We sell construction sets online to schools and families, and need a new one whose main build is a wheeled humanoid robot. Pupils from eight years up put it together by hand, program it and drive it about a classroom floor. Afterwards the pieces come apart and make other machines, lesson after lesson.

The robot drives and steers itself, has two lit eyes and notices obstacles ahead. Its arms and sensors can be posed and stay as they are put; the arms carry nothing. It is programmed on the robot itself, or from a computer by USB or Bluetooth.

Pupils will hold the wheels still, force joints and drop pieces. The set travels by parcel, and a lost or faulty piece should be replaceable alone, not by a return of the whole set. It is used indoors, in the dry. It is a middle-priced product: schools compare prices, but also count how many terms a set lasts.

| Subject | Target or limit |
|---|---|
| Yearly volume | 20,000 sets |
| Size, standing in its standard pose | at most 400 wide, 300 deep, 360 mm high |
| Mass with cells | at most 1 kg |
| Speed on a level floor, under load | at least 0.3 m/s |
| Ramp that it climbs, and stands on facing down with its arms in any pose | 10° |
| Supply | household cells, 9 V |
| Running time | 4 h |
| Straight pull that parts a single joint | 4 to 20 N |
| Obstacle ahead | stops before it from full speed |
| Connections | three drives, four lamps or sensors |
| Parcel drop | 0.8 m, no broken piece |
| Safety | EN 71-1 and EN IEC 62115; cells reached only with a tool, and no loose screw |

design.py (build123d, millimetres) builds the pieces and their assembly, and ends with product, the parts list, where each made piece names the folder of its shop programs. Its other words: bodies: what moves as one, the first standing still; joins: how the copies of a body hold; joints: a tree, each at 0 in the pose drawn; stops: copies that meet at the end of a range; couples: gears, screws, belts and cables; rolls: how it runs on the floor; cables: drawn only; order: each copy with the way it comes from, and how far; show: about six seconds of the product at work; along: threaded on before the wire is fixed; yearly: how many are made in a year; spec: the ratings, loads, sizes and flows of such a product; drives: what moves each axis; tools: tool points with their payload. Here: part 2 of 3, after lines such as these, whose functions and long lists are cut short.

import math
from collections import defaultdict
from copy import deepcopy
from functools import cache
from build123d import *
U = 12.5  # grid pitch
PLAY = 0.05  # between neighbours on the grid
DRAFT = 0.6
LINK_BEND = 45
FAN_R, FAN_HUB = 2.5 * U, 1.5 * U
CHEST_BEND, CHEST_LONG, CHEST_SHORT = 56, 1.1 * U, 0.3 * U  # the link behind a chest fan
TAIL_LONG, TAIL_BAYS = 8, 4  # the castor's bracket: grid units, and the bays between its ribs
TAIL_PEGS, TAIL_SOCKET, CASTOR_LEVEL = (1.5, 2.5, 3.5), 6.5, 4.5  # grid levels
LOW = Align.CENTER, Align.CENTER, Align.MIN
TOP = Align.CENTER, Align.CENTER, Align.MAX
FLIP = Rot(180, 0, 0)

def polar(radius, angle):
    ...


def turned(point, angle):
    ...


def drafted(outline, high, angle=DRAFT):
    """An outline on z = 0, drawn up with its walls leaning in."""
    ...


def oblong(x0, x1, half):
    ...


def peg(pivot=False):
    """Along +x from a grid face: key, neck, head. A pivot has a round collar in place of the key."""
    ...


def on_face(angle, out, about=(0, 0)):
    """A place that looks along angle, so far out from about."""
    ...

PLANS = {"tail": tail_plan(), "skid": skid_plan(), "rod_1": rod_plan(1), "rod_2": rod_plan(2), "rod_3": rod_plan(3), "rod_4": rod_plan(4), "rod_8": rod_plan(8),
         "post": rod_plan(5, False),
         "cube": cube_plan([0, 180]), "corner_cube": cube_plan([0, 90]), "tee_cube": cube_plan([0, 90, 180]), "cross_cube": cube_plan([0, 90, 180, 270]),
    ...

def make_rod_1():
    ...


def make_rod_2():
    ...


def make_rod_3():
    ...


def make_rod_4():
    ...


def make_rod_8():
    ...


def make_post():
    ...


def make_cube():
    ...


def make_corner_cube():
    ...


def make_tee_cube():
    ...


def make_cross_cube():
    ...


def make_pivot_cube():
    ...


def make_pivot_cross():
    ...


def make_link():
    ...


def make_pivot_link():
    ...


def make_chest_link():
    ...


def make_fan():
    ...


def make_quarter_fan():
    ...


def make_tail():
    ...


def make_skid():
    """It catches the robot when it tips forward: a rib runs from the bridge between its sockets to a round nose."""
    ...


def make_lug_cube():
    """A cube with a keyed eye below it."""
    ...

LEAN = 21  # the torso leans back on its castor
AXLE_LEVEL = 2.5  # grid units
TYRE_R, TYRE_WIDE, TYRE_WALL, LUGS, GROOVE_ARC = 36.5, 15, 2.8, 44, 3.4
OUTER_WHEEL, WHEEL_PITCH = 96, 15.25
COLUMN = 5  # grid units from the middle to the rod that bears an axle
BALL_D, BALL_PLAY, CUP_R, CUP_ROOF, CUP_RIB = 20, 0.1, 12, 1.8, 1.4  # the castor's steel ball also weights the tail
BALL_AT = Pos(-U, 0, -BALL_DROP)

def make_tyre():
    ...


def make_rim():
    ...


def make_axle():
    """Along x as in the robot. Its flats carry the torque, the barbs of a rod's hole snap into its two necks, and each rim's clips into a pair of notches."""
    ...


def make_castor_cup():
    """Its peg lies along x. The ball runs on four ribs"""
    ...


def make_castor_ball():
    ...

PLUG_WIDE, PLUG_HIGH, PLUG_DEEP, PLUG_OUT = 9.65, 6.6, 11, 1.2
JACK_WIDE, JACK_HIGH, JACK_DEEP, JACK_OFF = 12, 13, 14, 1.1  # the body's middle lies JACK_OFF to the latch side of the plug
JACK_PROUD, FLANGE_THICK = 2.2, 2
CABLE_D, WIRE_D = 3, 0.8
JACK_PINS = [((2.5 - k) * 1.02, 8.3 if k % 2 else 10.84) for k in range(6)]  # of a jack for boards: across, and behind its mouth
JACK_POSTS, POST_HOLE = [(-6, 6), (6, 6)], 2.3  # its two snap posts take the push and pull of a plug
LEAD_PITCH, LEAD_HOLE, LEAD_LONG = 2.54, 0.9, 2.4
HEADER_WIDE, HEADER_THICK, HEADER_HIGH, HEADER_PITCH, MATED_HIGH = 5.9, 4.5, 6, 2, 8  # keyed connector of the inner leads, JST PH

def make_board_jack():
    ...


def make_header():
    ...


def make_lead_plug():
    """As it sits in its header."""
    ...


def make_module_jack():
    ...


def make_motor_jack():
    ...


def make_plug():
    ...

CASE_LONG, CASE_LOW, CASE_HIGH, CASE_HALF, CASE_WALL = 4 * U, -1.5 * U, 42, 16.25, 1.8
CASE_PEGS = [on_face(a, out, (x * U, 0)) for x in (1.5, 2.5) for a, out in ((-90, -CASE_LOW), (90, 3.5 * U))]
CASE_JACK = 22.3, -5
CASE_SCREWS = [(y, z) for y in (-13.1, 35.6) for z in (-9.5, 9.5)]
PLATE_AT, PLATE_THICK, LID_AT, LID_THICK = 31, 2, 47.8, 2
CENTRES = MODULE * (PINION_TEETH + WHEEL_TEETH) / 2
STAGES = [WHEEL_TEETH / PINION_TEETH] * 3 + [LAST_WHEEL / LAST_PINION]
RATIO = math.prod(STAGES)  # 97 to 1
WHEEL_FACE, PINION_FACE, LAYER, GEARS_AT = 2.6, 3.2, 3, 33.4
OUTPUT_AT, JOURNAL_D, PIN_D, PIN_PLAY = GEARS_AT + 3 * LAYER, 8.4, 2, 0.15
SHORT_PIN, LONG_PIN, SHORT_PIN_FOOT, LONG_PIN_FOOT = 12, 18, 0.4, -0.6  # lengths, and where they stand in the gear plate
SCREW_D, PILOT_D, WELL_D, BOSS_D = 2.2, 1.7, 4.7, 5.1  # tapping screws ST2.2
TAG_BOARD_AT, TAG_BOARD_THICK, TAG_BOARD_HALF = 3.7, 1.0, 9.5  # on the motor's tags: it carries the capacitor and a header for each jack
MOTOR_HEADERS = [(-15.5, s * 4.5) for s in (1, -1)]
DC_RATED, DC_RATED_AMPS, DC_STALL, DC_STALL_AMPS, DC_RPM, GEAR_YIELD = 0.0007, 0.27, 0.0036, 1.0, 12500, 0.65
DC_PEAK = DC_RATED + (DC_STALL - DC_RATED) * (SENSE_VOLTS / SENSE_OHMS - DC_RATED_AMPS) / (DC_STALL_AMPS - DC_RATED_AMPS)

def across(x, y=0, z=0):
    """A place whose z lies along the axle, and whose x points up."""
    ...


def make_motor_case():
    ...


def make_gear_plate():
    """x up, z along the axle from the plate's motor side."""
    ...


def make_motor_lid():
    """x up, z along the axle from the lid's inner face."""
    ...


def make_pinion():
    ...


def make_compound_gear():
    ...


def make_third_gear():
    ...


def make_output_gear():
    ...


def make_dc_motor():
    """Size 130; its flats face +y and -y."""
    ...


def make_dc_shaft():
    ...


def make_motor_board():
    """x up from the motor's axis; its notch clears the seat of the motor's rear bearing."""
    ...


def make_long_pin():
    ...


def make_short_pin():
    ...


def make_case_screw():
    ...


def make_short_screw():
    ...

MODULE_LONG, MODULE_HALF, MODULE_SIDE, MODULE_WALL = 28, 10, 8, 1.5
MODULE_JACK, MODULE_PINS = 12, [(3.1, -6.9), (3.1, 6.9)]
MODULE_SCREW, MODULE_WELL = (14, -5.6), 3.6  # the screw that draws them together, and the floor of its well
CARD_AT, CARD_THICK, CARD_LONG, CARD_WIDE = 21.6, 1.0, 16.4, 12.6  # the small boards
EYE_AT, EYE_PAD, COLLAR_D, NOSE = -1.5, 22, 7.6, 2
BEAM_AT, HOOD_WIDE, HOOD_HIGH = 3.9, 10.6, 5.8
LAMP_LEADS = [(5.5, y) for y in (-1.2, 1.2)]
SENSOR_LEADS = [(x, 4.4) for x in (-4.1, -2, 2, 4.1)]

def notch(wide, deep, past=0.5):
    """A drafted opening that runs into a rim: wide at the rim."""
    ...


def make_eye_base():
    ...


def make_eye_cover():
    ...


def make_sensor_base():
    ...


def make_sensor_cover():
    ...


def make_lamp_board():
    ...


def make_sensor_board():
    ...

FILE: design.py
def leaded_lamp(d, high):
    """With its leads clipped behind the board."""
    with BuildPart() as lamp:
        Cylinder(d / 2 + 0.4, 1, align=LOW)
        Cylinder(d / 2, high - d / 2, align=LOW)
        with Locations((0, 0, high - d / 2)):
            Sphere(d / 2)
        with Locations((LEAD_PITCH / 2, 0), (-LEAD_PITCH / 2, 0)):
            Box(0.5, 0.5, 2.2, align=TOP)
    return lamp.part


def make_red_led():
    return leaded_lamp(5, 8.6)


def make_infrared_led():
    return leaded_lamp(3, 5.2)


def make_phototransistor():
    return leaded_lamp(3, 5.2)


# ---------------------------------------------------------------- controller: y up, z forward from the frame's front
BOX_LEVEL = 144.25  # its middle above the base rail's underside
BOX_X, BOX_Y, BOX_R, BOX_WALL = 3.5 * U - PLAY, 55.5, 4, 2
BACK = -1.25 * U  # the cells lie so far back that the robot stands on a slope of 12 degrees with its arms out
PEG_LEVEL, SEAM, CEILING, FACE, BEZEL = -U / 2, 13.75, 28.3, 30.4, 31.1
BOX_PEGS = [Pos(0, level * U - BOX_LEVEL, PEG_LEVEL) * on_face(a, 3.5 * U) for level in (10.5, 14.5) for a in (0, 180)]
BOX_SCREWS = [(x, y) for x in (-36.2, 36.2) for y in (-48, 48)]
WELL_FLOOR, BOSS_FOOT = 17, 19
SCOOP_Y, SCOOP_LONG, SCOOP_IN, SCOOP_FOOT, SLATS, SLAT_PITCH = 22, 30, 35.8, 17, 7, 3.3
PANEL_Y, PANEL_X, PANEL_HALF, PANEL_THICK, LEDGE = 1, 31.2, 43.7, 1.5, 1
KEY, TALL_KEY, KEY_X, KEY_PROUD = 9.8, 19.8, 23, 0.9
TALL_KEYS = [(x, 30.8) for x in (-KEY_X, 0, KEY_X)]
KEYS = [(s * x, y) for x, y in ((KEY_X, -6.5), (KEY_X, -21), (KEY_X / 3, -16.6), (KEY_X, -34.4), (KEY_X / 3, -34.4)) for s in (-1, 1)]
SWITCHES = [(x, y + s * 6) for x, y in TALL_KEYS for s in (1, -1)] + KEYS
PILOTS = [(-KEY_X / 3, -24.4), (KEY_X / 3, -24.4), (-2 * KEY_X / 3, -34.4), (0, -34.4)]
BOARD_AT, BOARD_THICK, SWITCH_HIGH, KEY_GAP = 24, 1.6, 2.5, 0.1
WEB_WIDE, WEB_THICK, MAT_SKIN = 1.4, 0.5, 1.0  # each key hangs on a web of its own, in a cell whose walls stand on the board
MAT_BAYS = [(-29.2, 29.2, 0.7, 18.6), (-15.8, 15.8, -9.4, 1), (7.2, 15.8, 18, 42), (-15.8, -7.2, 18, 42), (-12, 12, -27.3, -23.7)]  # room for the parts: x from, to, y from, to
BOARD_X, BOARD_Y, WING_X, WING_LOW, WING_HIGH = 30.5, 53, 41, -41, 3
BOARD_SCREWS = [(-11.5, 31), (11.5, 31), (-15.3, -26.5), (15.3, -26.5)]
BOARD_PROPS = [(-21, 3), (21, 3)]
PORT_LEVEL = BOARD_AT - JACK_HIGH / 2 - JACK_OFF
PORT_PITCH, PORT_OUT, SIDE_PORTS = 20, 0.7, (-6.7, -24.9)
PORTS = {**{name: (k * PORT_PITCH, BOX_Y + PORT_OUT, 90) for k, name in zip((-1, 0, 1), "ABC")},
         **{str(2 * side + k + 1): ((2 * side - 1) * (BOX_X + PORT_OUT), y, 180 - 180 * side) for side in (0, 1) for k, y in enumerate(SIDE_PORTS)}}
USB_X, USB_WIDE, USB_HIGH, USB_DEEP = -14, 12, 11, 16.2  # type B
USB_PINS, USB_LEGS = [(-1.25, 15.16), (1.25, 15.16), (1.25, 13.16), (-1.25, 13.16)], [(-6, 10.3), (6, 10.3)]  # across, and behind its mouth
SLIDER_AT, SLIDER_MID, SLIDER_TRAVEL, SLIDER_PINS, SLIDER_LEGS = (16, -50.3), 2.2, 2, (-2, 0, 2), (-4.1, 4.1)
FRONT_NOTCHES = [*[(*port, JACK_WIDE, BOARD_AT + 0.1) for port in PORTS.values()], (USB_X, -BOX_Y, 270, USB_WIDE, BOARD_AT + 0.1),
                 (SLIDER_AT[0], -BOX_Y, 270, SLIDER_TRAVEL + 3, BOARD_AT - SLIDER_MID + 1.3)]
SUPPLY_AT = -26.5, 14
RADIO_AT, BUZZER_AT = (0, 10), (24, 16)  # the radio lies in a bay of the key mat, the buzzer behind the board
CELL_D, CELL_LONG, CELL_PITCH, CELLS = 14.3, 50.3, 14.8, 6  # AA, IEC LR6
BAY_X, BAY_Y, BAY_FLOOR, BAY_WALL, DIVIDER = 28.2, -2.5, BACK + 16.6, 1.8, 1.5
BAY_HALF = CELLS * CELL_PITCH / 2
CELL_LEVEL = BAY_FLOOR - CELL_D / 2 - 0.1
CELL_ROWS = [BAY_Y + (k - (CELLS - 1) / 2) * CELL_PITCH for k in range(CELLS)]
DOOR_THICK, DOOR_X, DOOR_SCREW, DOOR_SLIDE, DOOR_RIB, DOOR_RIB_HIGH = 1.5, 29.5, 47.2, 2, 1.3, 3.2
FOOT_HOOKS = [(x, BAY_Y - BAY_HALF, 8) for x in (-16, 16)]  # of the door: x, the edge that it stands on, width
SIDE_HOOKS, EAR_LONG = [(x, y, 4) for x in (-32.8, 32.8) for y in (-22, 10)], 7
# The door's screw is captive: its neck slides in a washer, and undone, its thread draws back into the door's sleeve.
LOCK_D, LOCK_PITCH, LOCK_NECK, LOCK_LONG, LOCK_THREAD = 2.5, 0.45, 1.8, 10, 3.8
KEEPER_D, KEEPER_THICK, SLEEVE_D, SLEEVE_LONG, INSERT_D, INSERT_LONG = 5, 0.5, 7.4, 6.2, 3.5, 4
CONTACT_THICK, STUD_HIGH, TAG_WIDE, TAG_LONG, TAG_SLOT, LANCE = 0.4, 0.6, 3, 5.5, 0.8, 0.7
CONTACTS = [(-1, CELL_ROWS[0]), *[((-1) ** k, y + CELL_PITCH / 2) for k, y in enumerate(CELL_ROWS[:-1])], (-1, CELL_ROWS[-1])]  # side of the bay, and y
SPRING_HIGH = 2 * (BAY_X - CONTACT_THICK - PLAY) - STUD_HIGH - CELL_LONG + 0.3  # drawn 0.3 into the cell that it presses


def box_outline(z, less=0.0):
    """The case is widest at its pegs."""
    less += abs(z - PEG_LEVEL) * math.tan(math.radians(DRAFT))
    return rounded(z, BOX_X - less, BOX_Y - less, BOX_R - min(less, 2.5))


def rounded(z, half_x, half_y, radius, x=0.0, y=0.0):
    with BuildSketch(Plane.XY.offset(z)) as outline:
        with Locations((x, y)):
            RectangleRounded(2 * half_x, 2 * half_y, radius)
    return outline.sketch


def between(*outlines):
    with BuildPart() as body:
        loft([o.face() for o in outlines], ruled=True)
    return body.part


def scoops(more=0.0):
    """The sloping hollows at both sides that hold the sound slots."""
    return [between(rounded(SCOOP_FOOT - 2 * more, 10, SCOOP_LONG / 2 - 1.5 + more, 2 + more, s * (BOX_X + 10), SCOOP_Y),
                    rounded(BEZEL + 0.5, 10, SCOOP_LONG / 2 + more, 2 + more, s * (SCOOP_IN + 10 - 1.1 * more), SCOOP_Y)) for s in (1, -1)]


def front_room(more=0.0):
    with BuildPart() as room:
        add(between(box_outline(SEAM - 1, BOX_WALL - more), box_outline(CEILING + more, BOX_WALL - more)))
        add(scoops(1.7 - more), mode=Mode.SUBTRACT)
    return room.part


def wall_notch(x, y, facing, wide, level):
    """An opening in a side wall, from the seam to level."""
    way = 1 if level > SEAM else -1
    with BuildPart() as gap:
        with BuildSketch(Plane((x, y, SEAM), (*polar(1, facing + 90), 0), (*polar(1, facing), 0))):
            Polygon(*[(a, way * b) for a, b in notch(wide + 0.6, abs(level - SEAM))], align=None)
        extrude(amount=BOX_WALL + 1.6, both=True)
    return gap.part


def jigsaw(x, y, along, long):
    """A fine groove with a knob, like the joint of a jigsaw."""
    with BuildSketch() as line:
        with Locations(Pos(x, y) * Rot(0, 0, along)):
            Rectangle(long, 0.6)
            with Locations((0, 0.7)):
                Circle(1.7)
                Circle(1.1, mode=Mode.SUBTRACT)
            Rectangle(1.7, 2.4, align=(Align.CENTER, Align.CENTER), mode=Mode.SUBTRACT)
            with Locations((0, -1.3)):
                Rectangle(4, 2, mode=Mode.SUBTRACT)
    return line.sketch


def make_front_shell():
    with BuildPart() as shell:
        add(between(box_outline(SEAM), box_outline(FACE - 1), box_outline(FACE, 1.2)))
        add(between(rounded(FACE - 0.1, PANEL_X + 2.8, PANEL_HALF + 3.2, 5.5, y=PANEL_Y), rounded(BEZEL, PANEL_X + 1.7, PANEL_HALF + 2, 4.5, y=PANEL_Y)))
        add(scoops(), mode=Mode.SUBTRACT)
        add(front_room(), mode=Mode.SUBTRACT)
        extrude(rounded(BEZEL - PANEL_THICK, PANEL_X + 0.1, PANEL_HALF + 0.1, 3, y=PANEL_Y), amount=3, mode=Mode.SUBTRACT)
        extrude(rounded(CEILING, PANEL_X - LEDGE, PANEL_HALF - LEDGE, 2, y=PANEL_Y), amount=3, mode=Mode.SUBTRACT)
        with BuildSketch(Plane.XY.offset(BEZEL)):
            with Locations((SCOOP_IN + 3.3, SCOOP_Y), (-SCOOP_IN - 3.3, SCOOP_Y)):
                with GridLocations(0, SLAT_PITCH, 1, SLATS):
                    Rectangle(4.8, 1.7)
        extrude(amount=SEAM + 2 - BEZEL, taper=DRAFT, mode=Mode.SUBTRACT)
        with BuildSketch(Plane.XY.offset(FACE - 0.3)):
            for x in (-PORT_PITCH, 0, PORT_PITCH):
                add(jigsaw(x + 3, BOX_Y - 4.4, 270, 5.6))
            for y in SIDE_PORTS:
                for s in (1, -1):
                    add(jigsaw(s * (BOX_X - 5.8), y - 1, 180, 7.6))
            add(jigsaw(SLIDER_AT[0] - 9, 5.4 - BOX_Y, 270, 7.4))
            with Locations((-21, 5.8 - BOX_Y)):
                SlotOverall(13, 5)
                SlotOverall(11.8, 3.8, mode=Mode.SUBTRACT)
        extrude(amount=0.3, mode=Mode.SUBTRACT)
        with Locations(*[(x, y, BOSS_FOOT) for x, y in BOX_SCREWS]):
            Cone(2.3, 2.5, CEILING - BOSS_FOOT + 0.2, align=LOW)
            Cylinder(PILOT_D / 2, CEILING - BOSS_FOOT, align=LOW, mode=Mode.SUBTRACT)
        add([wall_notch(*opening) for opening in FRONT_NOTCHES], mode=Mode.SUBTRACT)
    return shell.part


def bay(more=0.0):
    """The battery bay, or with more its outside."""
    lean = (BAY_FLOOR - BACK) * math.tan(math.radians(DRAFT))
    return between(rounded(BACK + bool(more), BAY_X + lean + more, BAY_HALF + lean + more, 0.3 + more, y=BAY_Y), rounded(BAY_FLOOR + more, BAY_X + more, BAY_HALF + more, 0.3 + more, y=BAY_Y))


def door_outline(more=0.0, slide=0.0):
    with BuildSketch(Plane.XY.offset(BACK)) as outline:
        with Locations((0, BAY_Y - BAY_HALF - more)):
            RectangleRounded(2 * (DOOR_X + more), 2 * BAY_HALF + 1.3 + 2 * more + slide, 0.8, align=(Align.CENTER, Align.MIN))
        with Locations((0, DOOR_SCREW - 2 + slide / 2)):
            RectangleRounded(10 + 2 * more, 12 + 2 * more + slide, 3)
        for x, edge, wide in SIDE_HOOKS:
            with Locations((x - math.copysign(1, x), edge - more)):
                Rectangle(wide + 3 + 2 * more, EAR_LONG + 2 * more + slide, align=(Align.CENTER, Align.MIN))
    return outline.sketch


def hook_windows():
    """They leave a lip of the wall for each hook of the door."""
    with BuildPart() as windows:
        with BuildSketch(Plane.XY.offset(BACK + BOX_WALL)):
            for x, edge, wide in FOOT_HOOKS + SIDE_HOOKS:
                with Locations((x, edge - 1.7)):
                    Rectangle(wide + 0.4, 4.4)
        extrude(amount=BAY_FLOOR + 3 - BACK - BOX_WALL, taper=-1)
    return windows.part


def sleeve_room(more=0.0):
    """Where the door's sleeve slides in the shell, or with more its outside."""
    with BuildPart() as room:
        with BuildSketch(Plane.XY.offset(BACK + SLEEVE_LONG + more)):
            with Locations((0, DOOR_SCREW + DOOR_SLIDE / 2)):
                SlotCenterToCenter(DOOR_SLIDE, SLEEVE_D + 0.2 + 2 * more, rotation=90)
        extrude(amount=1 - SLEEVE_LONG - more, taper=DRAFT if more else -DRAFT)
    return room.part


def make_rear_shell():
    floor, port_foot = BAY_FLOOR + BAY_WALL, BOARD_AT - JACK_HIGH - 0.1
    with BuildPart() as shell:
        add(between(box_outline(BACK, 0.8), box_outline(BACK + 0.8), box_outline(PEG_LEVEL), box_outline(SEAM)))
        add(between(box_outline(BACK + BOX_WALL, BOX_WALL + 0.3), box_outline(SEAM, BOX_WALL - 0.3)), mode=Mode.SUBTRACT)
        add(bay(BAY_WALL))
        with BuildSketch(Plane.XY.offset(BACK + 1)):  # backs the door's recess
            with Locations((0, BAY_Y + 2)):
                RectangleRounded(2 * DOOR_X + 3, 2 * BAY_HALF + 6, 2)
            with Locations((0, DOOR_SCREW + 1.5)):
                Rectangle(14, 11)
            for x, edge, wide in SIDE_HOOKS:
                with Locations((x - math.copysign(1, x), edge + (EAR_LONG + DOOR_SLIDE) / 2)):
                    Rectangle(wide + 6, EAR_LONG + DOOR_SLIDE + 3)
        extrude(amount=DOOR_THICK + 0.8)
        add(sleeve_room(1.5))
        with BuildSketch(Plane.XY.offset(BACK + SLEEVE_LONG)):  # boss of the brass insert, webbed to the bay
            with Locations((0, DOOR_SCREW)):
                Circle(INSERT_D)
                Rectangle(2 * INSERT_D, INSERT_D + 1, align=(Align.CENTER, Align.MAX))
        extrude(amount=INSERT_LONG + 2.6, taper=DRAFT)
        with Locations((0, DOOR_SCREW, BACK + SLEEVE_LONG)):
            Cylinder(INSERT_D / 2 - 0.03, INSERT_LONG + 1.2, align=LOW, mode=Mode.SUBTRACT)
        add([bay(), sleeve_room(), hook_windows()], mode=Mode.SUBTRACT)
        extrude(door_outline(0.1, DOOR_SLIDE), amount=DOOR_THICK, mode=Mode.SUBTRACT)
        for x, edge, wide in SIDE_HOOKS:
            with Locations((x, edge - 0.1, BACK + 1)):
                Box(wide + 0.5, DOOR_SLIDE + 2, 3, align=(Align.CENTER, Align.MIN, Align.MIN), mode=Mode.SUBTRACT)
        with BuildSketch(Plane.XY.offset(BAY_FLOOR + 0.1)):  # dividers; each leaves a slot for the contact that bridges it
            with Locations(*[(-1.8 * s, y) for s, y in CONTACTS[1:-1]]):
                Rectangle(2 * BAY_X, DIVIDER)
        extrude(amount=-4.3, taper=DRAFT)
        with Locations(*[(s * (BAY_X - TAG_SLOT / 2), y, BAY_FLOOR - 0.1) for s, y in CONTACTS]):  # the contacts' tags snap through these
            Box(TAG_SLOT, TAG_WIDE + 0.3, BAY_WALL + 1, align=LOW, mode=Mode.SUBTRACT)
        with Locations(*[(x, y, floor - 0.1) for x, y in BOARD_SCREWS + BOARD_PROPS]):
            Cone(2.55, 2.22, BOARD_AT - floor + 0.1, align=LOW)
        with Locations(*[(x, y, BOARD_AT) for x, y in BOARD_SCREWS]):
            Cylinder(PILOT_D / 2, 7, align=TOP, mode=Mode.SUBTRACT)
        with Locations(*[(x, y, BACK + 1) for x, y in BOX_SCREWS]):
            Cone(4.1, 3.6, BOSS_FOOT + 0.5 - BACK, align=LOW)
        with Locations(*[(x, y, WELL_FLOOR) for x, y in BOX_SCREWS]):
            Cone(WELL_D / 2 + 0.4, WELL_D / 2 - 0.05, WELL_FLOOR - BACK, align=TOP, mode=Mode.SUBTRACT)
            Cylinder(SCREW_D / 2 + 0.1, 6, mode=Mode.SUBTRACT)
        with Locations(*[(x, y, BOSS_FOOT) for x, y in BOX_SCREWS]):  # these seats centre the front shell
            Cone(2.38, 2.55, 1.5, align=LOW, mode=Mode.SUBTRACT)
        for x, y, facing in PORTS.values():
            add(wall_notch(x, y, facing, JACK_WIDE, port_foot), mode=Mode.SUBTRACT)
        add(wall_notch(USB_X, -BOX_Y, 270, USB_WIDE, BOARD_AT - USB_HIGH - 0.1), mode=Mode.SUBTRACT)
        with BuildSketch(Plane.XY.offset(SEAM - 0.1)):  # closes the slot below the switch's lever
            with Locations((SLIDER_AT[0], 1.1 - BOX_Y)):
                Rectangle(SLIDER_TRAVEL + 3.2, 1.5)
        extrude(amount=BOARD_AT - SLIDER_MID - 1.2 - SEAM, taper=1)
        with Locations(*BOX_PEGS):
            add(peg())
    return shell.part


def make_battery_door():
    under = BACK + BOX_WALL + 0.1
    with BuildPart() as door:
        extrude(door_outline(), amount=DOOR_THICK)
        for x, edge, wide in FOOT_HOOKS + SIDE_HOOKS:
            with BuildSketch(Plane.YZ.offset(x)):
                Polygon((edge, BACK + 1), (edge + 1.6, BACK + 1), (edge + 1.6, under + 1.4), (edge - DOOR_SLIDE + 0.3, under + 1.4), (edge - DOOR_SLIDE + 0.3, under), (edge, under), align=None)
            extrude(amount=wide / 2, both=True)
        with Locations(*[(0, y + (CELL_PITCH - DOOR_SLIDE) / 2, BACK + DOOR_THICK) for y in CELL_ROWS[:-1]]):  # ribs between the cells
            add(drafted(oblong(1.2 - BAY_X, BAY_X - 1.2, DOOR_RIB / 2), DOOR_RIB_HIGH))
        with Locations((0, DOOR_SCREW, BACK + DOOR_THICK)):
            Cone(SLEEVE_D / 2 + 0.05, SLEEVE_D / 2 - 0.05, SLEEVE_LONG - DOOR_THICK, align=LOW)
            Cone(KEEPER_D / 2 - 0.03, KEEPER_D / 2 + 0.08, SLEEVE_LONG - DOOR_THICK, align=LOW, mode=Mode.SUBTRACT)
            Cylinder(LOCK_D / 2 + 0.1, 6, mode=Mode.SUBTRACT)
        with Locations((0, DOOR_SCREW - 16, BACK)):  # thumb grip
            with GridLocations(0, 2.5, 1, 5):
                Box(16, 1.2, 0.6, mode=Mode.SUBTRACT)
    return door.part


def make_door_screw():
    neck, tip = LOCK_NECK / 2, LOCK_D / 2
    with BuildPart() as screw:
        with BuildSketch(Plane.XZ):
            Polygon((0, -LOCK_LONG), (tip - 0.3, -LOCK_LONG), (tip, 0.3 - LOCK_LONG), (tip, LOCK_THREAD - LOCK_LONG), (neck, LOCK_THREAD - LOCK_LONG), (neck, 0),
                    (2.5, 0), (2.5, 0.9), (1.45, 2.1), (0, 2.1), align=None)
        revolve(axis=Axis.Z)
        with Locations((0, 0, 2.1)):
            Box(2.6, 0.6, 2.4, mode=Mode.SUBTRACT)
            Box(0.6, 2.6, 2.4, mode=Mode.SUBTRACT)
    return screw.part


def make_retaining_washer():
    with BuildPart() as washer:
        Cylinder(KEEPER_D / 2, KEEPER_THICK, align=LOW)
        Cylinder(LOCK_NECK / 2 + 0.1, 2, mode=Mode.SUBTRACT)
    return washer.part


def make_insert():
    with BuildPart() as insert:
        Cylinder(INSERT_D / 2, INSERT_LONG, align=TOP)
        Cylinder(LOCK_D / 2, INSERT_LONG, align=TOP, mode=Mode.SUBTRACT)
    return insert.part


def key_outlines(more=0.0, pilots=PILOTS):
    with BuildSketch() as keys:
        with Locations(*TALL_KEYS):
            RectangleRounded(KEY + 2 * more, TALL_KEY + 2 * more, 1.8 + more)
        with Locations(*KEYS):
            RectangleRounded(KEY + 2 * more, KEY + 2 * more, 1.8 + more)
        for pilot in pilots:
            with Locations(pilot):
                Circle(1.05 + more)
    return keys.sketch


def make_key_panel():
    with BuildPart() as panel:
        extrude(rounded(0, PANEL_X, PANEL_HALF, 3, y=PANEL_Y), amount=PANEL_THICK)
        extrude(key_outlines(0.15), amount=PANEL_THICK, mode=Mode.SUBTRACT)
    return panel.part


def make_key_mat():
    """The membrane with its keys; z = 0 lies against the panel. Its pips pass the pilot lights."""
    drop = BEZEL - PANEL_THICK - BOARD_AT - BOARD_THICK
    with BuildPart() as mat:
        extrude(rounded(0, PANEL_X - LEDGE - 0.1, PANEL_HALF - LEDGE - 0.1, 2, y=PANEL_Y), amount=-drop)
        extrude(Pos(0, 0, -WEB_THICK) * key_outlines(WEB_WIDE, ()), amount=-drop, mode=Mode.SUBTRACT)
        with BuildSketch(Plane.XY.offset(-MAT_SKIN)):
            for x0, x1, y0, y1 in MAT_BAYS:
                with Locations(((x0 + x1) / 2, (y0 + y1) / 2)):
                    Rectangle(x1 - x0, y1 - y0)
            with Locations(*PILOTS[2:]):
                Rectangle(1.4, 3.2)
            with Locations(*BOARD_SCREWS):
                Circle(2.5)
            with Locations((USB_X, USB_PINS[0][1] - BOX_Y - 1)):
                Rectangle(4.6, 4.4)
        extrude(amount=-drop, mode=Mode.SUBTRACT)
        extrude(key_outlines(pilots=()), amount=-MAT_SKIN)
        extrude(key_outlines(), amount=PANEL_THICK + KEY_PROUD)
        chamfer(mat.edges().group_by(Axis.Z)[-1], 0.3)
        with Locations(*SWITCHES):
            Cylinder(1.5, drop - SWITCH_HIGH - KEY_GAP, align=TOP)
        with Locations(*TALL_KEYS):  # a tall key rocks on this foot, and so closes one switch at a time
            Box(5, 2.4, drop, align=TOP)
    return mat.part


def port_holes(port, spots):
    """Where the pins or posts of a port's jack pass the main board."""
    x, y, facing = port
    return [(x + a, y + b) for a, b in (turned((-deep, side), facing) for side, deep in spots)]


USB_PORT = USB_X, -BOX_Y, 270
SUPPLY_PINS = [(SUPPLY_AT[0], SUPPLY_AT[1] + s * HEADER_PITCH / 2) for s in (1, -1)]


def board_outline():
    side = [(BOARD_X, -BOARD_Y), (BOARD_X, WING_LOW), (WING_X, WING_LOW), (WING_X, WING_HIGH), (BOARD_X, WING_HIGH), (BOARD_X, BOARD_Y)]
    with BuildSketch() as outline:
        Polygon(*side, *[(-x, y) for x, y in side[::-1]], align=None)
        fillet(outline.vertices(), 1)
    return outline.sketch


def make_main_board():
    with BuildPart() as board:
        extrude(board_outline(), amount=BOARD_THICK)
        with Locations(*BOARD_SCREWS):
            Cylinder(SCREW_D / 2 + 0.1, 4, mode=Mode.SUBTRACT)
        for places, d in ((SLIDER_PINS, LEAD_HOLE), (SLIDER_LEGS, 1.5)):
            with Locations(*[(SLIDER_AT[0] + x, SLIDER_AT[1]) for x in places]):
                Cylinder(d / 2, 4, mode=Mode.SUBTRACT)
        for jack, usb, more, d in ((JACK_PINS, USB_PINS, SUPPLY_PINS, LEAD_HOLE), (JACK_POSTS, USB_LEGS, [], POST_HOLE)):
            with Locations(*[hole_at for port in PORTS.values() for hole_at in port_holes(port, jack)], *port_holes(USB_PORT, usb), *more):
                Cylinder(d / 2, 4, mode=Mode.SUBTRACT)
    return board.part


def make_key_switch():
    with BuildPart() as switch:
        Box(6, 6, SWITCH_HIGH - 0.7, align=LOW)
        Cylinder(1.75, SWITCH_HIGH, align=LOW)
    return switch.part


def make_radio():
    """A small board with its aerial at -x, and a steel can over the rest."""
    with BuildPart() as radio:
        Box(16, 10, 0.8, align=LOW)
        with Locations((2.5, 0)):
            Box(10, 9, 2.2, align=LOW)
    return radio.part


def make_buzzer():
    """It sounds towards +x."""
    with BuildPart() as buzzer:
        Box(8.5, 8.5, 3, align=LOW)
        with Locations((4.25, 0, 1.5)):
            Box(2, 2, 1, mode=Mode.SUBTRACT)
    return buzzer.part


def make_usb_socket():
    """Mouth at z = 0, board at +y."""
    with BuildPart() as usb:
        Box(USB_WIDE, USB_HIGH, USB_DEEP, align=TOP)
        with BuildSketch():
            Polygon((-4.2, -3.9), (4.2, -3.9), (4.2, 2.3), (2.7, 3.9), (-2.7, 3.9), (-4.2, 2.3), align=None)
            Rectangle(5.6, 3.2, mode=Mode.SUBTRACT)
        extrude(amount=-9, mode=Mode.SUBTRACT)
        for spots, wide, long in ((USB_PINS, 0.5, 0.5), (USB_LEGS, 0.8, 1.9)):
            with Locations(*[(x, USB_HIGH / 2 - 1, -deep) for x, deep in spots]):
                Box(wide, LEAD_LONG + 1, long, align=(Align.CENTER, Align.MIN, Align.CENTER))
    return usb.part


def make_switch_body():
    with BuildPart() as body:
        with Locations(Pos(0, 0, SLIDER_MID) * Rot(90, 0, 0)):
            Box(8.2, 4, 4.5)
            with Locations((0, 0, 0.4)):  # steel frame
                Box(8.6, 2 * SLIDER_MID, 3.7)
            with Locations((0, 0, 2.25)):
                Box(SLIDER_TRAVEL + 2.2, 1.7, 2, mode=Mode.SUBTRACT)
        with Locations(*[(x, 0, -1.2) for x in SLIDER_PINS]):
            Box(0.6, 0.4, 4)
        with Locations(*[(x, 0, -1) for x in SLIDER_LEGS]):
            Box(0.3, 1.1, 4)
    return body.part


def make_switch_lever():
    with BuildPart() as lever:
        with Locations((-SLIDER_TRAVEL / 2, -1.3, SLIDER_MID)):
            Box(2, 4.95, 1.5, align=(Align.CENTER, Align.MAX, Align.CENTER))
    return lever.part


def make_cell():
    with BuildPart() as cell:
        Cylinder(CELL_D / 2, CELL_LONG - 1.2, align=LOW)
        chamfer(cell.edges().filter_by(GeomType.CIRCLE), 0.4)
        Cylinder(2.55, CELL_LONG, align=LOW)
    return cell.part


def contact(*poles):
    """A plate on z = 0 with a stud or a conical spring for each cell; its lanced tag points to +y."""
    with BuildPart() as plate:
        Box(len(poles) * CELL_PITCH - DIVIDER - 0.3, CELL_D, CONTACT_THICK, align=LOW)
        with Locations((0, (CELL_D + TAG_LONG) / 2)):
            Box(TAG_WIDE, TAG_LONG, CONTACT_THICK, align=LOW)
        with BuildSketch(Plane.YZ):
            heel = BAY_FLOOR + BAY_WALL + 0.15 - CELL_LEVEL
            Polygon((heel + 2.6, 0), (heel + 2.6, CONTACT_THICK), (heel, CONTACT_THICK + LANCE), (heel, LANCE), align=None)
        extrude(amount=0.6, both=True)
        for k, pole in enumerate(poles):
            with Locations(((k - (len(poles) - 1) / 2) * CELL_PITCH, 0, CONTACT_THICK)):
                if pole == "spring":
                    Cone(4.2, 2.4, SPRING_HIGH, align=LOW)
                    Cone(3.7, 1.9, SPRING_HIGH, align=LOW, mode=Mode.SUBTRACT)
                else:
                    Cone(2.6, 2, STUD_HIGH, align=LOW)
    return plate.part


def make_left_contact():
    return contact("spring", "stud")


def make_right_contact():
    return contact("stud", "spring")


def make_plus_contact():
    return contact("stud")


def make_minus_contact():
    return contact("spring")


# ---------------------------------------------------------------- the build
SWING = {-1: 22.5, 1: 0}  # each arm's pose, forward from the frame; -1 is the robot's right
ELBOW_ROLL = {-1: 0, 1: 90}
SWING_END = 142  # there the shoulder's tee meets the outer column
SENSOR_DIP, SENSOR_RANGE = 18, (-122, 108)  # from the chest to the skid's root
SIDES = {-1: "right", 1: "left"}
X, Y, Z = Vector(1, 0, 0), Vector(0, 1, 0), Vector(0, 0, 1)
TORSO = Pos(0, 0, TYRE_R) * Rot(-LEAN, 0, 0) * Pos(0, 0, -AXLE_LEVEL * U)
BOX = TORSO * Plane((0, -U / 2, BOX_LEVEL), X, -Y).location

ORANGE, WHITE, LIGHT, GREY, DARK = "#f98b2c plastic", "#f1efee plastic", "#b4b4b4 plastic", "#707070 plastic", "#38383a plastic"
KIT = {"Rod 1": ("rod_1", WHITE), "Rod 2": ("rod_2", WHITE), "Rod 3": ("rod_3", WHITE), "Rod 4": ("rod_4", WHITE), "Grey rod 4": ("rod_4", LIGHT), "Rod 8": ("rod_8", WHITE),
       "Post": ("post", WHITE), "Grey post": ("post", LIGHT), "Tail": ("tail", WHITE), "Skid": ("skid", GREY), "Cube": ("cube", GREY), "Light cube": ("cube", LIGHT),
       "Corner cube": ("corner_cube", LIGHT), "Tee cube": ("tee_cube", DARK), "Cross cube": ("cross_cube", DARK), "Pivot cube": ("pivot_cube", GREY),
       "Pivot cross": ("pivot_cross", DARK), "Lug cube": ("lug_cube", DARK), "Link": ("link", ORANGE),
       "Pivot link": ("pivot_link", ORANGE), "Chest link": ("chest_link", ORANGE), "Fan": ("fan", ORANGE), "Quarter fan": ("quarter_fan", ORANGE)}
OTHER_PEGS = {"Castor cup": [Pos()], "Motor case": CASE_PEGS, "Rear shell": BOX_PEGS, "Eye base": [Rot(0, 0, 180)], "Sensor base": [Rot(0, 0, 180)]}

places, pegs, seats, members = defaultdict(list), [], [], {}
bodies, joins, joints, stops, couples, drives, tools, cables, order = {"frame": []}, [], [], [], [], [], [], [], []


def at(x, y, z, along, face, base=TORSO):
    """A place on the grid: the piece's x lies along, and its front looks to face."""
    return base * Plane(Vector(x, y, z) * U, along, face).location


def way(place, direction=Z):
    return list((place * Pos(direction)).position - place.position)


def spot(place, x=0.0, y=0.0, z=0.0):
    return list((place * Pos(x, y, z)).position)


def put(piece, place, body="frame"):
    """Enters a copy, with its pegs and the seats that it offers, and gives its name."""
    places[piece].append(place)
    copy = f"{piece}-{len(places[piece])}"
    bodies.setdefault(body, []).append(copy)
    plan = PLANS[KIT[piece][0]] if piece in KIT else {"pegs": OTHER_PEGS.get(piece, [])}
    pegs.extend((copy, (place * p).position, Vector(way(place * p, X))) for p in plan.get("pegs", []) + plan.get("pivots", []))
    seats.extend((copy, (place * p).position) for p in plan.get("sockets", []) + [h * Pos(0, 0, s * U / 2) for h in plan.get("holes", []) for s in (1, -1)])
    return copy


def snaps():
    return [(a, b, direction) for a, root, direction in pegs for b, mouth in seats if a != b and math.dist(root, mouth) < 0.1]


def steps(*items):
    """Each item goes in along the peg that joins it to those before it, or is a step of its own: (copies, from, travel)."""
    there, out, snapped = [], [], snaps()
    for item in items:
        names, how = (item[0], item[1:]) if isinstance(item, tuple) else (item, ())
        names = [names] if isinstance(names, str) else names
        new = [c for n in names for c in members.get(n, [n])]
        step = {"put": names}
        if len(how) == 1:
            step["path"] = how[0]
        elif how:
            step |= {"from": how[0], "travel": how[1]}
        elif there:
            step |= {"from": next(list(-d if a in new else d) for a, b, d in snapped if a in new and b in there or b in new and a in there), "travel": 2 * U}
        out.append(step)
        there += new
    return out, there


def group(name, *items):
    inner, members["@" + name] = steps(*items)
    order.append({"group": name, "steps": inner})
    return "@" + name


def link_on_peg(seat, piece="Link", body="frame"):
    """A link whose socket takes the peg at seat, and that bends towards seat's y. Gives the copy and the place of its own peg."""
    place = seat * Pos(U, 0)
    return put(piece, place, body), place * on_face(LINK_BEND, U / 2)


def link_in_seat(seat, body="frame"):
    """A link whose peg sits in seat, and that bends towards seat's y. Gives the copy and the place of its socket's mouth."""
    place = seat * Pos(U / 2, 0) * Rot(0, 0, 180 + LINK_BEND) * FLIP
    return put("Link", place, body), place * on_face(180, U) * FLIP


def hinge(name, on, moves, place, axis, **more):
    joints.append({"name": name, "type": "hinge", "on": on, "moves": moves, "at": spot(place), "axis": axis, **more})


def wire(body, place, points, colour, d=WIRE_D):
    """A lead inside a unit, through points (x, y, z, direction)."""
    cables.append({"d": d, "finish": colour + " plastic", "through": [[body, spot(place, *p[:3]), way(place, p[3].normalized())] for p in points]})


def plug_in(jack, place, body="frame"):
    """Enters the step that plugs a cable in, and gives the cable's end: its body and place."""
    plug = put("Plug", place, body)
    joins.append([plug, jack, "snap"])
    plugging.append((plug, way(place), PLUG_DEEP + 4))
    return body, place * Pos(0, 0, PLUG_OUT)


def lead_connector(board, place):
    """A header on a board, and the keyed plug of the leads that end there."""
    header, plug = put("Header", place), put("Lead plug", place)
    joins.extend([[header, board, "solder"], [plug, header, "press"]])
    return header, plug


def cable(start, points, end):
    """From plug to plug, through grid points."""
    first, last = [start[0], spot(start[1]), way(start[1])], [end[0], spot(end[1]), way(end[1], -Z)]
    cables.append({"d": CABLE_D, "finish": "#cfcccb plastic", "through": [first, *[["frame", spot(TORSO, *(U * v for v in p[:3])), way(TORSO, Vector(p[3]).normalized())] for p in points], last]})


def geared_motor(s):
    side, case_at = SIDES[s], at(s / 2, 0, AXLE_LEVEL, X * s, (X * s).cross(Z))
    out, axis, wheel, rotor = way(case_at, X), way(TORSO, X), f"{side} wheel", f"{side} rotor"
    case = put("Motor case", case_at)
    mouths = [case_at * Pos(*CASE_JACK, t * (CASE_HALF + FLANGE_THICK)) * Rot(0, 90 - 90 * t, 0) for t in (1, -1)]
    jacks = [put("Motor jack", mouth) for mouth in mouths]
    motor_at = case_at * across(PLATE_AT, 2 * CENTRES)
    can, shaft = put("Motor", motor_at * Rot(0, 0, 90)), put("Motor shaft", motor_at * Rot(0, 0, 90), rotor)
    tags_at = case_at * across(TAG_BOARD_AT, 2 * CENTRES)
    board = put("Motor board", tags_at)
    headers, leads = zip(*[lead_connector(board, tags_at * Pos(x, y, TAG_BOARD_THICK) * Rot(0, 0, 90)) for x, y in MOTOR_HEADERS])
    plate, lid = put("Gear plate", case_at * across(PLATE_AT)), put("Motor lid", case_at * across(LID_AT))
    pins = [put("Short pin", case_at * across(PLATE_AT + SHORT_PIN_FOOT)), put("Long pin", case_at * across(PLATE_AT + LONG_PIN_FOOT, CENTRES))]
    train = [(put("Pinion", case_at * across(PLATE_AT + PLATE_THICK + 0.5, 2 * CENTRES), rotor), rotor, motor_at)]
    for k in range(3):
        place, body = case_at * across(GEARS_AT + k * LAYER, CENTRES * (1 - k % 2)), f"{side} gear {k + 1}"
        train.append((put("Compound gear" if k < 2 else "Third gear", place, body), body, place))
    train.append((put("Output gear", case_at * across(OUTPUT_AT), wheel), wheel, case_at))
    screws = [put("Case screw", case_at * across(PLATE_AT + PLATE_THICK + 1.5, y, z)) for y, z in CASE_SCREWS]
    for _, body, place in train:
        hinge(body, "frame", body, place, axis)
    for (fast, fast_body, _), (slow, slow_body, _), stage in zip(train[-2::-1], train[::-1], STAGES[::-1]):
        couples.append({"follows": fast_body, "drive": slow_body, "ratio": -stage, "between": [fast, slow]})
    drives.append({"joint": wheel, "by": [can, shaft], "rated": round(DC_RATED * RATIO * GEAR_YIELD, 3), "peak": round(DC_PEAK * RATIO * GEAR_YIELD, 3), "speed": round(DC_RPM * 6 / RATIO), "brake": False})
    joins.extend([[jack, case, "snap"] for jack in jacks] + [[pin, plate, "press"] for pin in pins] + [[train[0][0], shaft, "press"], [board, can, "solder"]])  # the pins are only lightly pressed, and kept in by blind holes
    # A jack's leads are long enough to be plugged in with the motor held at the case's mouth; then they lie in a loop.
    for (y, z), t in zip(MOTOR_HEADERS, (1, -1)):
        for k, colour in ((1, "red"), (-1, "black")):
            top, end = CASE_JACK[1] + JACK_OFF + JACK_HIGH / 2, 2 * CENTRES + y
            wire("frame", case_at, [(CASE_JACK[0] - 3 + k, top, t * (10.5 + k), Y), (12, 11 + k, t * (11.5 + k / 2), Vector(0, 1, 0)), (19, 16.5 + k, t * (10 + k), X),
                                    (26 + k, 12, t * (7.5 + k), Vector(0, -1, -0.4 * t)), (20, 8.5 + k / 2, z + t * k, -X), (TAG_BOARD_AT + TAG_BOARD_THICK + MATED_HIGH, end, z + t * k, -X)], colour)
    tagged = group(f"{side} motor board", board, (list(headers), out, 6), (list(leads), out, 10))
    unit = group(f"{side} motor", case, *[(jack, way(mouth), 20) for jack, mouth in zip(jacks, mouths)],
                 (group(f"{side} can", [can, shaft], (tagged, way(case_at, -X), 12)), out, CASE_LONG),
                 (group(f"{side} gear plate", plate, (pins, out, 12)), out, 30), *[(gear, out, 20) for gear, _, _ in train], (lid, out, 20), (screws, out, 25))
    axle = put("Axle", case_at * Pos(-U / 2, 0), wheel)
    axles[s] = axle, out, 30
    for k in (1, 0):
        place = case_at * across(OUTER_WHEEL - k * WHEEL_PITCH - U / 2)
        rim, tyre = put("Rim", place, wheel), put("Tyre", place, wheel)
        joins.extend([[tyre, rim, "press"], [rim, axle, "snap"]])  # the tyre is stretched on over the rim's crown
        wheeling.append((group(f"{side} wheel {2 - k}", rim, (tyre, out, 20)), out, 40))
    tyres.append([wheel, tyre])
    return unit, plug_in(jacks[0], mouths[0])

def module(kind, name, place, body):
    """An eye lamp or a sensor."""
    base, cover = put(f"{kind} base", place, body), put(f"{kind} cover", place, body)
    mouth = place * Plane((MODULE_JACK - JACK_OFF, MODULE_HALF + JACK_PROUD + 0.1, 0), Z, Y).location
    card_at = place * Plane((CARD_AT, 0, 0), Y, X).location
    jack, board = put("Module jack", mouth, body), put("Sensor board" if kind == "Sensor" else "Lamp board", card_at, body)
    fitted = [("Infrared LED", BEAM_AT), ("Phototransistor", -BEAM_AT)] if kind == "Sensor" else [("Red LED", EYE_AT)]
    lamps = [put(piece, card_at * Pos(x, 0, CARD_THICK) * Rot(0, 0, 90), body) for piece, x in fitted]
    joins.extend([lamp, board, "solder"] for lamp in lamps)
    screw_at = place * Pos(*MODULE_SCREW) * Rot(180 * (kind == "Sensor"), 0, 0) * Pos(0, 0, MODULE_WELL)
    for (y, z), colour in zip(SENSOR_LEADS if kind == "Sensor" else LAMP_LEADS, ("red", "black", "yellow", "green")):
        wire(body, place, [(MODULE_JACK + JACK_HIGH / 2, max(y + 1.5, y / 5), z, Vector(1, -0.5, 0)), (CARD_AT, y, z, X)], colour)
    fit = way(place)
    return group(name, base, (group(name + " board", board, (lamps, way(card_at), 6)), fit, 15), (jack, fit, 15), (cover, fit, 15),
                 (put("Case screw", screw_at, body), way(screw_at), 20)), plug_in(jack, mouth, body)


def controller():
    front, back = way(BOX), way(BOX, -Z)
    rear, shell, door = put("Rear shell", BOX), put("Front shell", BOX), put("Battery door", BOX)
    under_panel = BOX * Pos(0, 0, BEZEL - PANEL_THICK)
    panel, mat, board = put("Key panel", under_panel), put("Key mat", under_panel), put("Main board", BOX * Pos(0, 0, BOARD_AT))
    mouths = {name: BOX * Plane((x, y, PORT_LEVEL), (*polar(1, facing + 90), 0), (*polar(1, facing), 0)).location for name, (x, y, facing) in PORTS.items()}
    jacks = {name: put("Board jack", mouth) for name, mouth in mouths.items()}
    usb = put("USB socket", BOX * Plane((USB_X, -BOX_Y, BOARD_AT - USB_HIGH / 2), -X, -Y).location)
    on_top = [put("Key switch", BOX * Pos(x, y, BOARD_AT + BOARD_THICK)) for x, y in SWITCHES] + [put("Radio", BOX * Pos(*RADIO_AT, BOARD_AT + BOARD_THICK))]
    buzzer = put("Buzzer", BOX * Pos(*BUZZER_AT, BOARD_AT) * FLIP)
    slider_at = BOX * Pos(*SLIDER_AT, BOARD_AT) * Rot(0, 180, 0)
    slider, lever = put("Switch body", slider_at), put("Switch lever", slider_at, "switch lever")
    joints.append({"name": "power switch", "type": "slide", "on": "frame", "moves": "switch lever", "at": spot(slider_at, z=SLIDER_MID), "axis": way(slider_at, X), "range": [0, SLIDER_TRAVEL], "holds_by": [lever, slider]})
    joins.extend([[part, board, "solder"] for part in [*jacks.values(), usb, slider, buzzer, *on_top]] + [[panel, shell, "glue"]])
    header, lead = lead_connector(board, BOX * Pos(*SUPPLY_AT, BOARD_AT) * Rot(180, 0, 90))

    def end_wall(s, y):
        return BOX * Plane((s * (BAY_X - PLAY), y, CELL_LEVEL), -Y * s, -X * s).location

    kinds = ["Minus", *["Left" if s > 0 else "Right" for s, _ in CONTACTS[1:-1]], "Plus"]
    contacts = [put(kind + " contact", end_wall(*where)) for kind, where in zip(kinds, CONTACTS)]
    joins.extend([clip, rear, "snap"] for clip in contacts)
    stud = BAY_X - PLAY - CONTACT_THICK - STUD_HIGH
    cells = [put("Cell", BOX * Plane(((-1) ** k * (stud - CELL_LONG), y, CELL_LEVEL), Y, X * (-1) ** k).location) for k, y in enumerate(CELL_ROWS)]
    for y, t, colour in ((CELL_ROWS[0], -1, "black"), (CELL_ROWS[-1], 1, "red")):
        wire("frame", BOX, [(0.3 - BAY_X, y, CELL_LEVEL + CELL_D / 2 + TAG_LONG, Z), (-16, (y + SUPPLY_AT[1]) / 2, 8, Y * -t), (SUPPLY_AT[0], SUPPLY_AT[1] + t * HEADER_PITCH / 2, BOARD_AT - MATED_HIGH, Z)], colour, 1.1)
    board_screws = [put("Short screw", BOX * Pos(x, y, BOARD_AT + BOARD_THICK)) for x, y in BOARD_SCREWS]
    screws = [put("Case screw", BOX * Pos(x, y, WELL_FLOOR) * FLIP) for x, y in BOX_SCREWS]
    lock_at = BOX * Pos(0, DOOR_SCREW, BACK)
    door_screw, keeper, insert = put("Door screw", lock_at * FLIP), put("Retaining washer", lock_at * Pos(0, 0, DOOR_THICK)), put("Insert", lock_at * Pos(0, 0, SLEEVE_LONG) * FLIP)
    joins.extend([[keeper, door, "press"], [insert, rear, "press"]])
    fitted = group("main board", board, (on_top, front, 10), ([*jacks.values(), usb, header, buzzer], back, 10), ([slider, lever], back, 10), (lead, back, 10))
    unit = group("controller", rear, (insert, back, 15), (contacts, back, 25), (fitted, front, 20), (board_screws, front, 12), (mat, front, 10), (group("front", shell, (panel, front, 5)), front, 25),
                 (screws, back, 45), (cells, back, 20), (group("door", door, (keeper, front, 8)), [way(BOX, Y * DOOR_SLIDE), way(BOX, -Z * 10)]), (door_screw, back, 14))
    return unit, {name: plug_in(jacks[name], mouths[name]) for name in "AB1234"}


def upright(s):
    out = X * s
    return group(f"{SIDES[s]} upright", put("Rod 1", at(4 * s, 0, 8, -Z, -Y)), put("Cube", at(4 * s, 0, 8.5, Z, out)), put("Rod 8", at(4 * s, 0, 9, Z, out)))


def flank(s):
    """The two columns outside an upright."""
    out = X * s
    x = COLUMN * s
    corner, bearing = put("Corner cube", at(x, 0, 0.5, -out, Z.cross(out))), put("Rod 8", at(x, 0, 1, Z, out))
    joins.append([axles[s][0], bearing, "snap"])
    inner = group(f"{SIDES[s]} flank", corner, bearing, put("Tee cube", at(x, 0, 9.5, -Y * s, Z)), put("Post", at(x, 0, 10, Z, -Y)), put("Cube", at(x, 0, 15.5, X, Z)))
    columns[s] = put("Rod 8", at(6 * s, 0, 8, Z, out))
    return inner, axles[s], group(f"{SIDES[s]} outer column", put("Lug cube", at(6 * s, 0, 7.5, -X, Y)), columns[s])


def chest(s):
    """A fan with three ribs that reach round the controller."""
    knee_at = at(5 * s, -0.5 - CHEST_LONG / U, 12.5, -Y, Z * s)
    fan_at = knee_at * on_face(CHEST_BEND, CHEST_SHORT + U / 2) * Plane((0, 0, 0), -Y, X).location
    parts = [put("Chest link", knee_at), put("Fan", fan_at)]
    for angle in (-45, 0, 45):
        link, mouth = link_in_seat(fan_at * on_face(angle, FAN_R) * Rot(-90, 0, 0))
        parts += [link, put("Cube", mouth * Pos(U / 2, 0) * Rot(0 if s < 0 else 180, 0, 0))]
    return group(f"{SIDES[s]} chest", *parts)


def arm(s):
    side, out = SIDES[s], X * s
    upper, lower = f"{side} arm", f"{side} forearm"
    cube = put("Pivot cube", at(4 * s, 0, 17.5, out, Z))
    root = TORSO * Pos(4.5 * s * U, 0, 17.5 * U) * Rot(-SWING[s], 0, 0)
    link, peg_at = link_on_peg(at(0, 0, 0, out, out.cross(Z), root), body=upper)
    top = root * Plane((root.inverse() * peg_at * Pos(U / 2, 0)).position, out - Z, -Y).location
    tee, fan = put("Tee cube", top * Rot(90, 0, 0), upper), put("Fan", top * Pos(0, 0, U), upper)
    parts = [link, tee, fan, put("Grey rod 4", top * Pos(U / 2, 0), upper), put("Rod 2", top * Pos(4.5 * U, 0), upper)]
    elbow, wrist = link_on_peg(top * Pos(6.5 * U, 0) * Rot(ELBOW_ROLL[s], 0, 0), "Pivot link", upper)
    forearm = put("Grey rod 4", wrist * Rot(-90, 0, 0), lower)
    finger, knuckle = link_on_peg(wrist * Pos(4 * U, 0), body=lower)
    finger_tip, claw = link_on_peg(knuckle, body=lower)
    thumb, knuckle = link_in_seat(wrist * Pos(3.5 * U, U / 2) * Rot(0, 0, 90) * FLIP, lower)
    thumb_tip, _ = link_in_seat(knuckle, lower)
    hinge(f"{side} shoulder", "frame", upper, root, way(TORSO, -X), range=[-SWING[s], SWING_END - SWING[s]], holds_by=[cube, link])
    stops.extend({"joint": f"{side} shoulder", "at": angle - SWING[s], "between": [part, columns[s]]} for angle, part in ((0, fan), (SWING_END, tee)))
    hinge(f"{side} wrist", upper, lower, wrist, way(wrist, X), holds_by=[elbow, forearm])
    tools.append({"on": finger_tip, "at": spot(claw), "payload_kg": 0})
    return cube, group(upper, *parts, elbow, forearm, group(f"{side} thumb", thumb, thumb_tip), finger, finger_tip)


def neck(s):
    """Half of collar, neck and head. Gives the group, and the places of the neck's cube and of the eye."""
    out, slope, rise = X * s, (Y + Z).normalized(), (Z - Y).normalized()
    foot = put("Cube", at(s, 0, 17.5, Z, -Y))
    link, peg_at = link_on_peg(at(s, 0, 18, Z, -X))
    hub = (TORSO.inverse() * peg_at * Pos(FAN_R, 0)).position / U
    parts = [foot, link, put("Quarter fan", at(*hub, out if s < 0 else -slope, rise)), put("Rod 1", at(*(hub + rise * 1.5), -rise, slope)), put("Cube", at(*(hub + rise * 2), rise, out))]
    link, peg_at = link_on_peg(at(*(hub + rise * 2.5), rise, X))
    face = (TORSO.inverse() * peg_at * Pos(U / 2, 0)).position / U
    parts += [link, put("Quarter fan", at(*face, Z if s < 0 else X, -Y))]
    return group(f"{SIDES[s]} neck", *parts), at(0, *list(hub + rise * 2)[1:], X, -slope), at(*(face - Y / 2), -Y, X)


def boom():
    foot, mouth = link_in_seat(at(0, -0.5, 1.5, -Y, -X))
    rod = put("Rod 2", mouth * Pos(2 * U, 0) * Plane((0, 0, 0), -X, Y).location)
    head, mouth = link_in_seat(mouth * Pos(2 * U, 0) * FLIP)
    middle = (TORSO.inverse() * mouth * Pos(U / 2, 0)).position / U
    cross = put("Pivot cross", at(*middle, X, -Z))
    parts, ends = [foot, rod, head, cross], {}
    for s, side in SIDES.items():
        body, root = f"{side} sensor", TORSO * Pos((middle + X * s) * U) * Rot(SENSOR_DIP, 0, 0)
        rods = [put(piece, at(0, -y, 0, Y, X * s, root), body) for piece, y in (("Rod 2", 1.5), ("Rod 1", 2.5))]
        sensor, ends[s] = module("Sensor", body, at(0, -2.5, 0, -Y, -X, root), body)
        hinge(f"{side} sensor tilt", "frame", body, root, way(TORSO, X), range=list(SENSOR_RANGE), holds_by=[cross, rods[0]])
        parts.append(group(f"{side} feeler", *rods, sensor))
    return group("boom", *parts), ends


def tail():
    """The third floor contact"""
    cup_at = at(0, 0.5 + TAIL_LONG, CASTOR_LEVEL, -Y, Z)
    bracket, cup, ball = put("Tail", at(0, 0.5, 0, Y, X)), put("Castor cup", cup_at), put("Castor ball", cup_at * BALL_AT, "castor ball")
    joins.append([ball, cup, "snap"])
    joints.append({"name": "castor", "type": "ball", "on": "frame", "moves": "castor ball", "at": spot(cup_at * BALL_AT), "axis": [0, 0, 1], "slack": True})
    return group("tail", bracket, group("castor", cup, (ball, way(cup_at, -Z), BALL_D)))


plugging, wheeling, tyres, axles, columns = [], [], [], {}, {}
base = [put("Light cube", at(0, 0, 0.5, X, Z))]
base += [put(piece, place) for s in SIDES for piece, place in (("Light cube", at(s, 0, 0.5, Y, X * s)), ("Rod 3", at(4.5 * s, 0, 0.5, X * -s, Z)))]
base.append(put("Grey post", at(0, 0, 1, Z, -Y)))
base.append(put("Skid", at(0, -0.5, 0.5, -Y, -Z)))
motors = {s: geared_motor(s) for s in SIDES}
waist = group("waist rail", put("Cross cube", at(0, 0, 6.5, X, Z)), *[put("Rod 4", at(s / 2, 0, 6.5, X * s, Z)) for s in SIDES])
box, ports = controller()
top_rail = group("top rail", put("Cube", at(0, 0, 16.5, Y, X)), *[put(piece, at(x * s, 0, 16.5, X * s, Z)) for s in SIDES for piece, x in (("Cube", 1), ("Rod 2", 1.5))])
torso = group("torso", upright(-1), box, top_rail, upright(1))
flanks = [column for s in SIDES for column in flank(s)]
rear = tail()
necks = {s: neck(s) for s in SIDES}
head = group("head", necks[-1][0], put("Cube", necks[1][1]), necks[1][0])
eyes = {s: module("Eye", f"{side} eye", necks[s][2], "frame") for s, side in SIDES.items()}
chests = [chest(s) for s in SIDES]
arms = [part for s in SIDES for part in arm(s)]
nose, sensors = boom()
order += steps(*base, *[motor for motor, _ in motors.values()], waist, torso, *flanks, rear, *wheeling, head, *[eye for eye, _ in eyes.values()], nose, *plugging, *chests, *arms)[0]
joins += [list(pair) + ["snap"] for pair in dict.fromkeys((a, b) for a, b, _ in snaps())]

PORT_Y = -0.5 - PORT_LEVEL / U
for s, port in ((-1, "1"), (1, "3")):
    cable(eyes[s][1], [(1.2 if s > 0 else -1.15, -2.75, 21.2, (0.3 * max(s, 0), 0, -1)), (3.05 if s > 0 else -1.97, -2.45, 18.4, (0.7 * s, 0.1, -1)),
                       (4.15 if s > 0 else -3.75, -2.1, 15.8, (0.1 if s > 0 else -0.25, 0.1, -1)), (4.42 * s, PORT_Y - 0.03, 11.78, (0, 0, -1))], ports[port])
cable(ports["A"], [(-1.9, -1.5, 18.1, (0, 0.4, 1)), (-1.85, -0.1, 19.35, (0, 1, 0.1)), (-1.9, 1.6, 17.8, (0, 0.1, -1)), (-2.3, 2.0, 9, (0, 0.1, -1)), (-2.3, 2.9, 3.1, (0, 0, -1))], motors[-1][1])
cable(ports["B"], [(0.3, -1.9, 17.6, (0.4, 0, 1)), (1.7, -1.8, 18.35, (1, 0.1, 0)), (3.8, -1.3, 17, (0.5, 0.2, -1)), (4.05, -0.95, 13, (0, 0, -1)), (4.05, -0.95, 8.8, (0, 0, -1)),
                   (3.3, -1.85, 5.5, (-0.5, -0.2, -1)), (2.2, -2.45, 3, (-0.1, 0, -1))], motors[1][1])
cable(ports["2"], [(-5.4, -3.2, 9.4, (0, -1, -0.3)), (-3.3, -6.4, 8, (1, -0.7, -0.3)), (-1.1, -7.8, 7, (0.6, -0.6, -0.8))], sensors[-1])
cable(ports["4"], [(5.6, -3.6, 9.45, (0.3, -1, -0.1)), (5.4, -7.8, 8.5, (-0.6, -1, -0.6)), (2.3, -8.5, 6.4, (-0.7, 0.1, -1))], sensors[1])

if __name__ == "__main__":
    rod_4, post, cube = make_rod_4(), make_post(), make_cube()

    def copies(piece, shape):
        return [place * shape for place in places[piece]]

    assembly = Compound(children=[
        *copies("Rod 1", make_rod_1()),  # Rod 1
        *copies("Rod 2", make_rod_2()),  # Rod 2
        *copies("Rod 3", make_rod_3()),  # Rod 3
        *copies("Rod 4", rod_4),  # Rod 4
        *copies("Grey rod 4", rod_4),  # Grey rod 4
        *copies("Rod 8", make_rod_8()),  # Rod 8
        *copies("Post", post),  # Post
        *copies("Grey post", post),  # Grey post
        *copies("Cube", cube),  # Cube
        *copies("Light cube", cube),  # Light cube
        *copies("Corner cube", make_corner_cube()),  # Corner cube
        *copies("Tee cube", make_tee_cube()),  # Tee cube
        *copies("Cross cube", make_cross_cube()),  # Cross cube
        *copies("Pivot cube", make_pivot_cube()),  # Pivot cube
        *copies("Pivot cross", make_pivot_cross()),  # Pivot cross
        *copies("Lug cube", make_lug_cube()),  # Lug cube
        *copies("Link", make_link()),  # Link
        *copies("Pivot link", make_pivot_link()),  # Pivot link
        *copies("Chest link", make_chest_link()),  # Chest link
        *copies("Fan", make_fan()),  # Fan
        *copies("Quarter fan", make_quarter_fan()),  # Quarter fan
        *copies("Tail", make_tail()),  # Tail
        *copies("Skid", make_skid()),  # Skid
        *copies("Castor cup", make_castor_cup()),  # Castor cup
        *copies("Castor ball", make_castor_ball()),  # Castor ball
        *copies("Axle", make_axle()),  # Axle
        *copies("Rim", make_rim()),  # Rim
        *copies("Tyre", make_tyre()),  # Tyre
        *copies("Motor case", make_motor_case()),  # Motor case
        *copies("Motor lid", make_motor_lid()),  # Motor lid
        *copies("Gear plate", make_gear_plate()),  # Gear plate
        *copies("Motor", make_dc_motor()),  # Motor
        *copies("Motor shaft", make_dc_shaft()),  # Motor shaft
        *copies("Motor board", make_motor_board()),  # Motor board
        *copies("Header", make_header()),  # Header
        *copies("Lead plug", make_lead_plug()),  # Lead plug
        *copies("Pinion", make_pinion()),  # Pinion
        *copies("Compound gear", make_compound_gear()),  # Compound gear
        *copies("Third gear", make_third_gear()),  # Third gear
        *copies("Output gear", make_output_gear()),  # Output gear
        *copies("Long pin", make_long_pin()),  # Long pin
        *copies("Short pin", make_short_pin()),  # Short pin
        *copies("Motor jack", make_motor_jack()),  # Motor jack
        *copies("Eye base", make_eye_base()),  # Eye base
        *copies("Eye cover", make_eye_cover()),  # Eye cover
        *copies("Sensor base", make_sensor_base()),  # Sensor base
        *copies("Sensor cover", make_sensor_cover()),  # Sensor cover
        *copies("Lamp board", make_lamp_board()),  # Lamp board
        *copies("Sensor board", make_sensor_board()),  # Sensor board
        *copies("Red LED", make_red_led()),  # Red LED
        *copies("Infrared LED", make_infrared_led()),  # Infrared LED
        *copies("Phototransistor", make_phototransistor()),  # Phototransistor
        *copies("Module jack", make_module_jack()),  # Module jack
        *copies("Front shell", make_front_shell()),  # Front shell
        *copies("Rear shell", make_rear_shell()),  # Rear shell
        *copies("Battery door", make_battery_door()),  # Battery door
        *copies("Door screw", make_door_screw()),  # Door screw
        *copies("Retaining washer", make_retaining_washer()),  # Retaining washer
        *copies("Insert", make_insert()),  # Insert
        *copies("Key panel", make_key_panel()),  # Key panel
        *copies("Key mat", make_key_mat()),  # Key mat
        *copies("Main board", make_main_board()),  # Main board
        *copies("Key switch", make_key_switch()),  # Key switch
        *copies("Radio", make_radio()),  # Radio
        *copies("Buzzer", make_buzzer()),  # Buzzer
        *copies("Board jack", make_board_jack()),  # Board jack
        *copies("USB socket", make_usb_socket()),  # USB socket
        *copies("Switch body", make_switch_body()),  # Switch body
        *copies("Switch lever", make_switch_lever()),  # Switch lever
        *copies("Cell", make_cell()),  # Cell
        *copies("Left contact", make_left_contact()),  # Left contact
        *copies("Right contact", make_right_contact()),  # Right contact
        *copies("Plus contact", make_plus_contact()),  # Plus contact
        *copies("Minus contact", make_minus_contact()),  # Minus contact
        *copies("Case screw", make_case_screw()),  # Case screw
        *copies("Short screw", make_short_screw()),  # Short screw
        *copies("Plug", make_plug()),  # Plug
    ])


def moulded(folder, finish, material="ABS"):
    return {"folder": folder, "material": material, "finish": finish}


def bought(name, finish, material, grams, **more):
    return {"bought": name, "finish": finish, "material": material, "grams": grams, **more}


MOTOR, SLIDER = "small brushed DC motor 130, 6 V, 12500 rpm, knurled shaft", "slide switch SPDT, 8.6 x 4.4, 2 mm travel, lever 4, right angle"
product = {
    "name": "Humanoid robot of a school construction set",
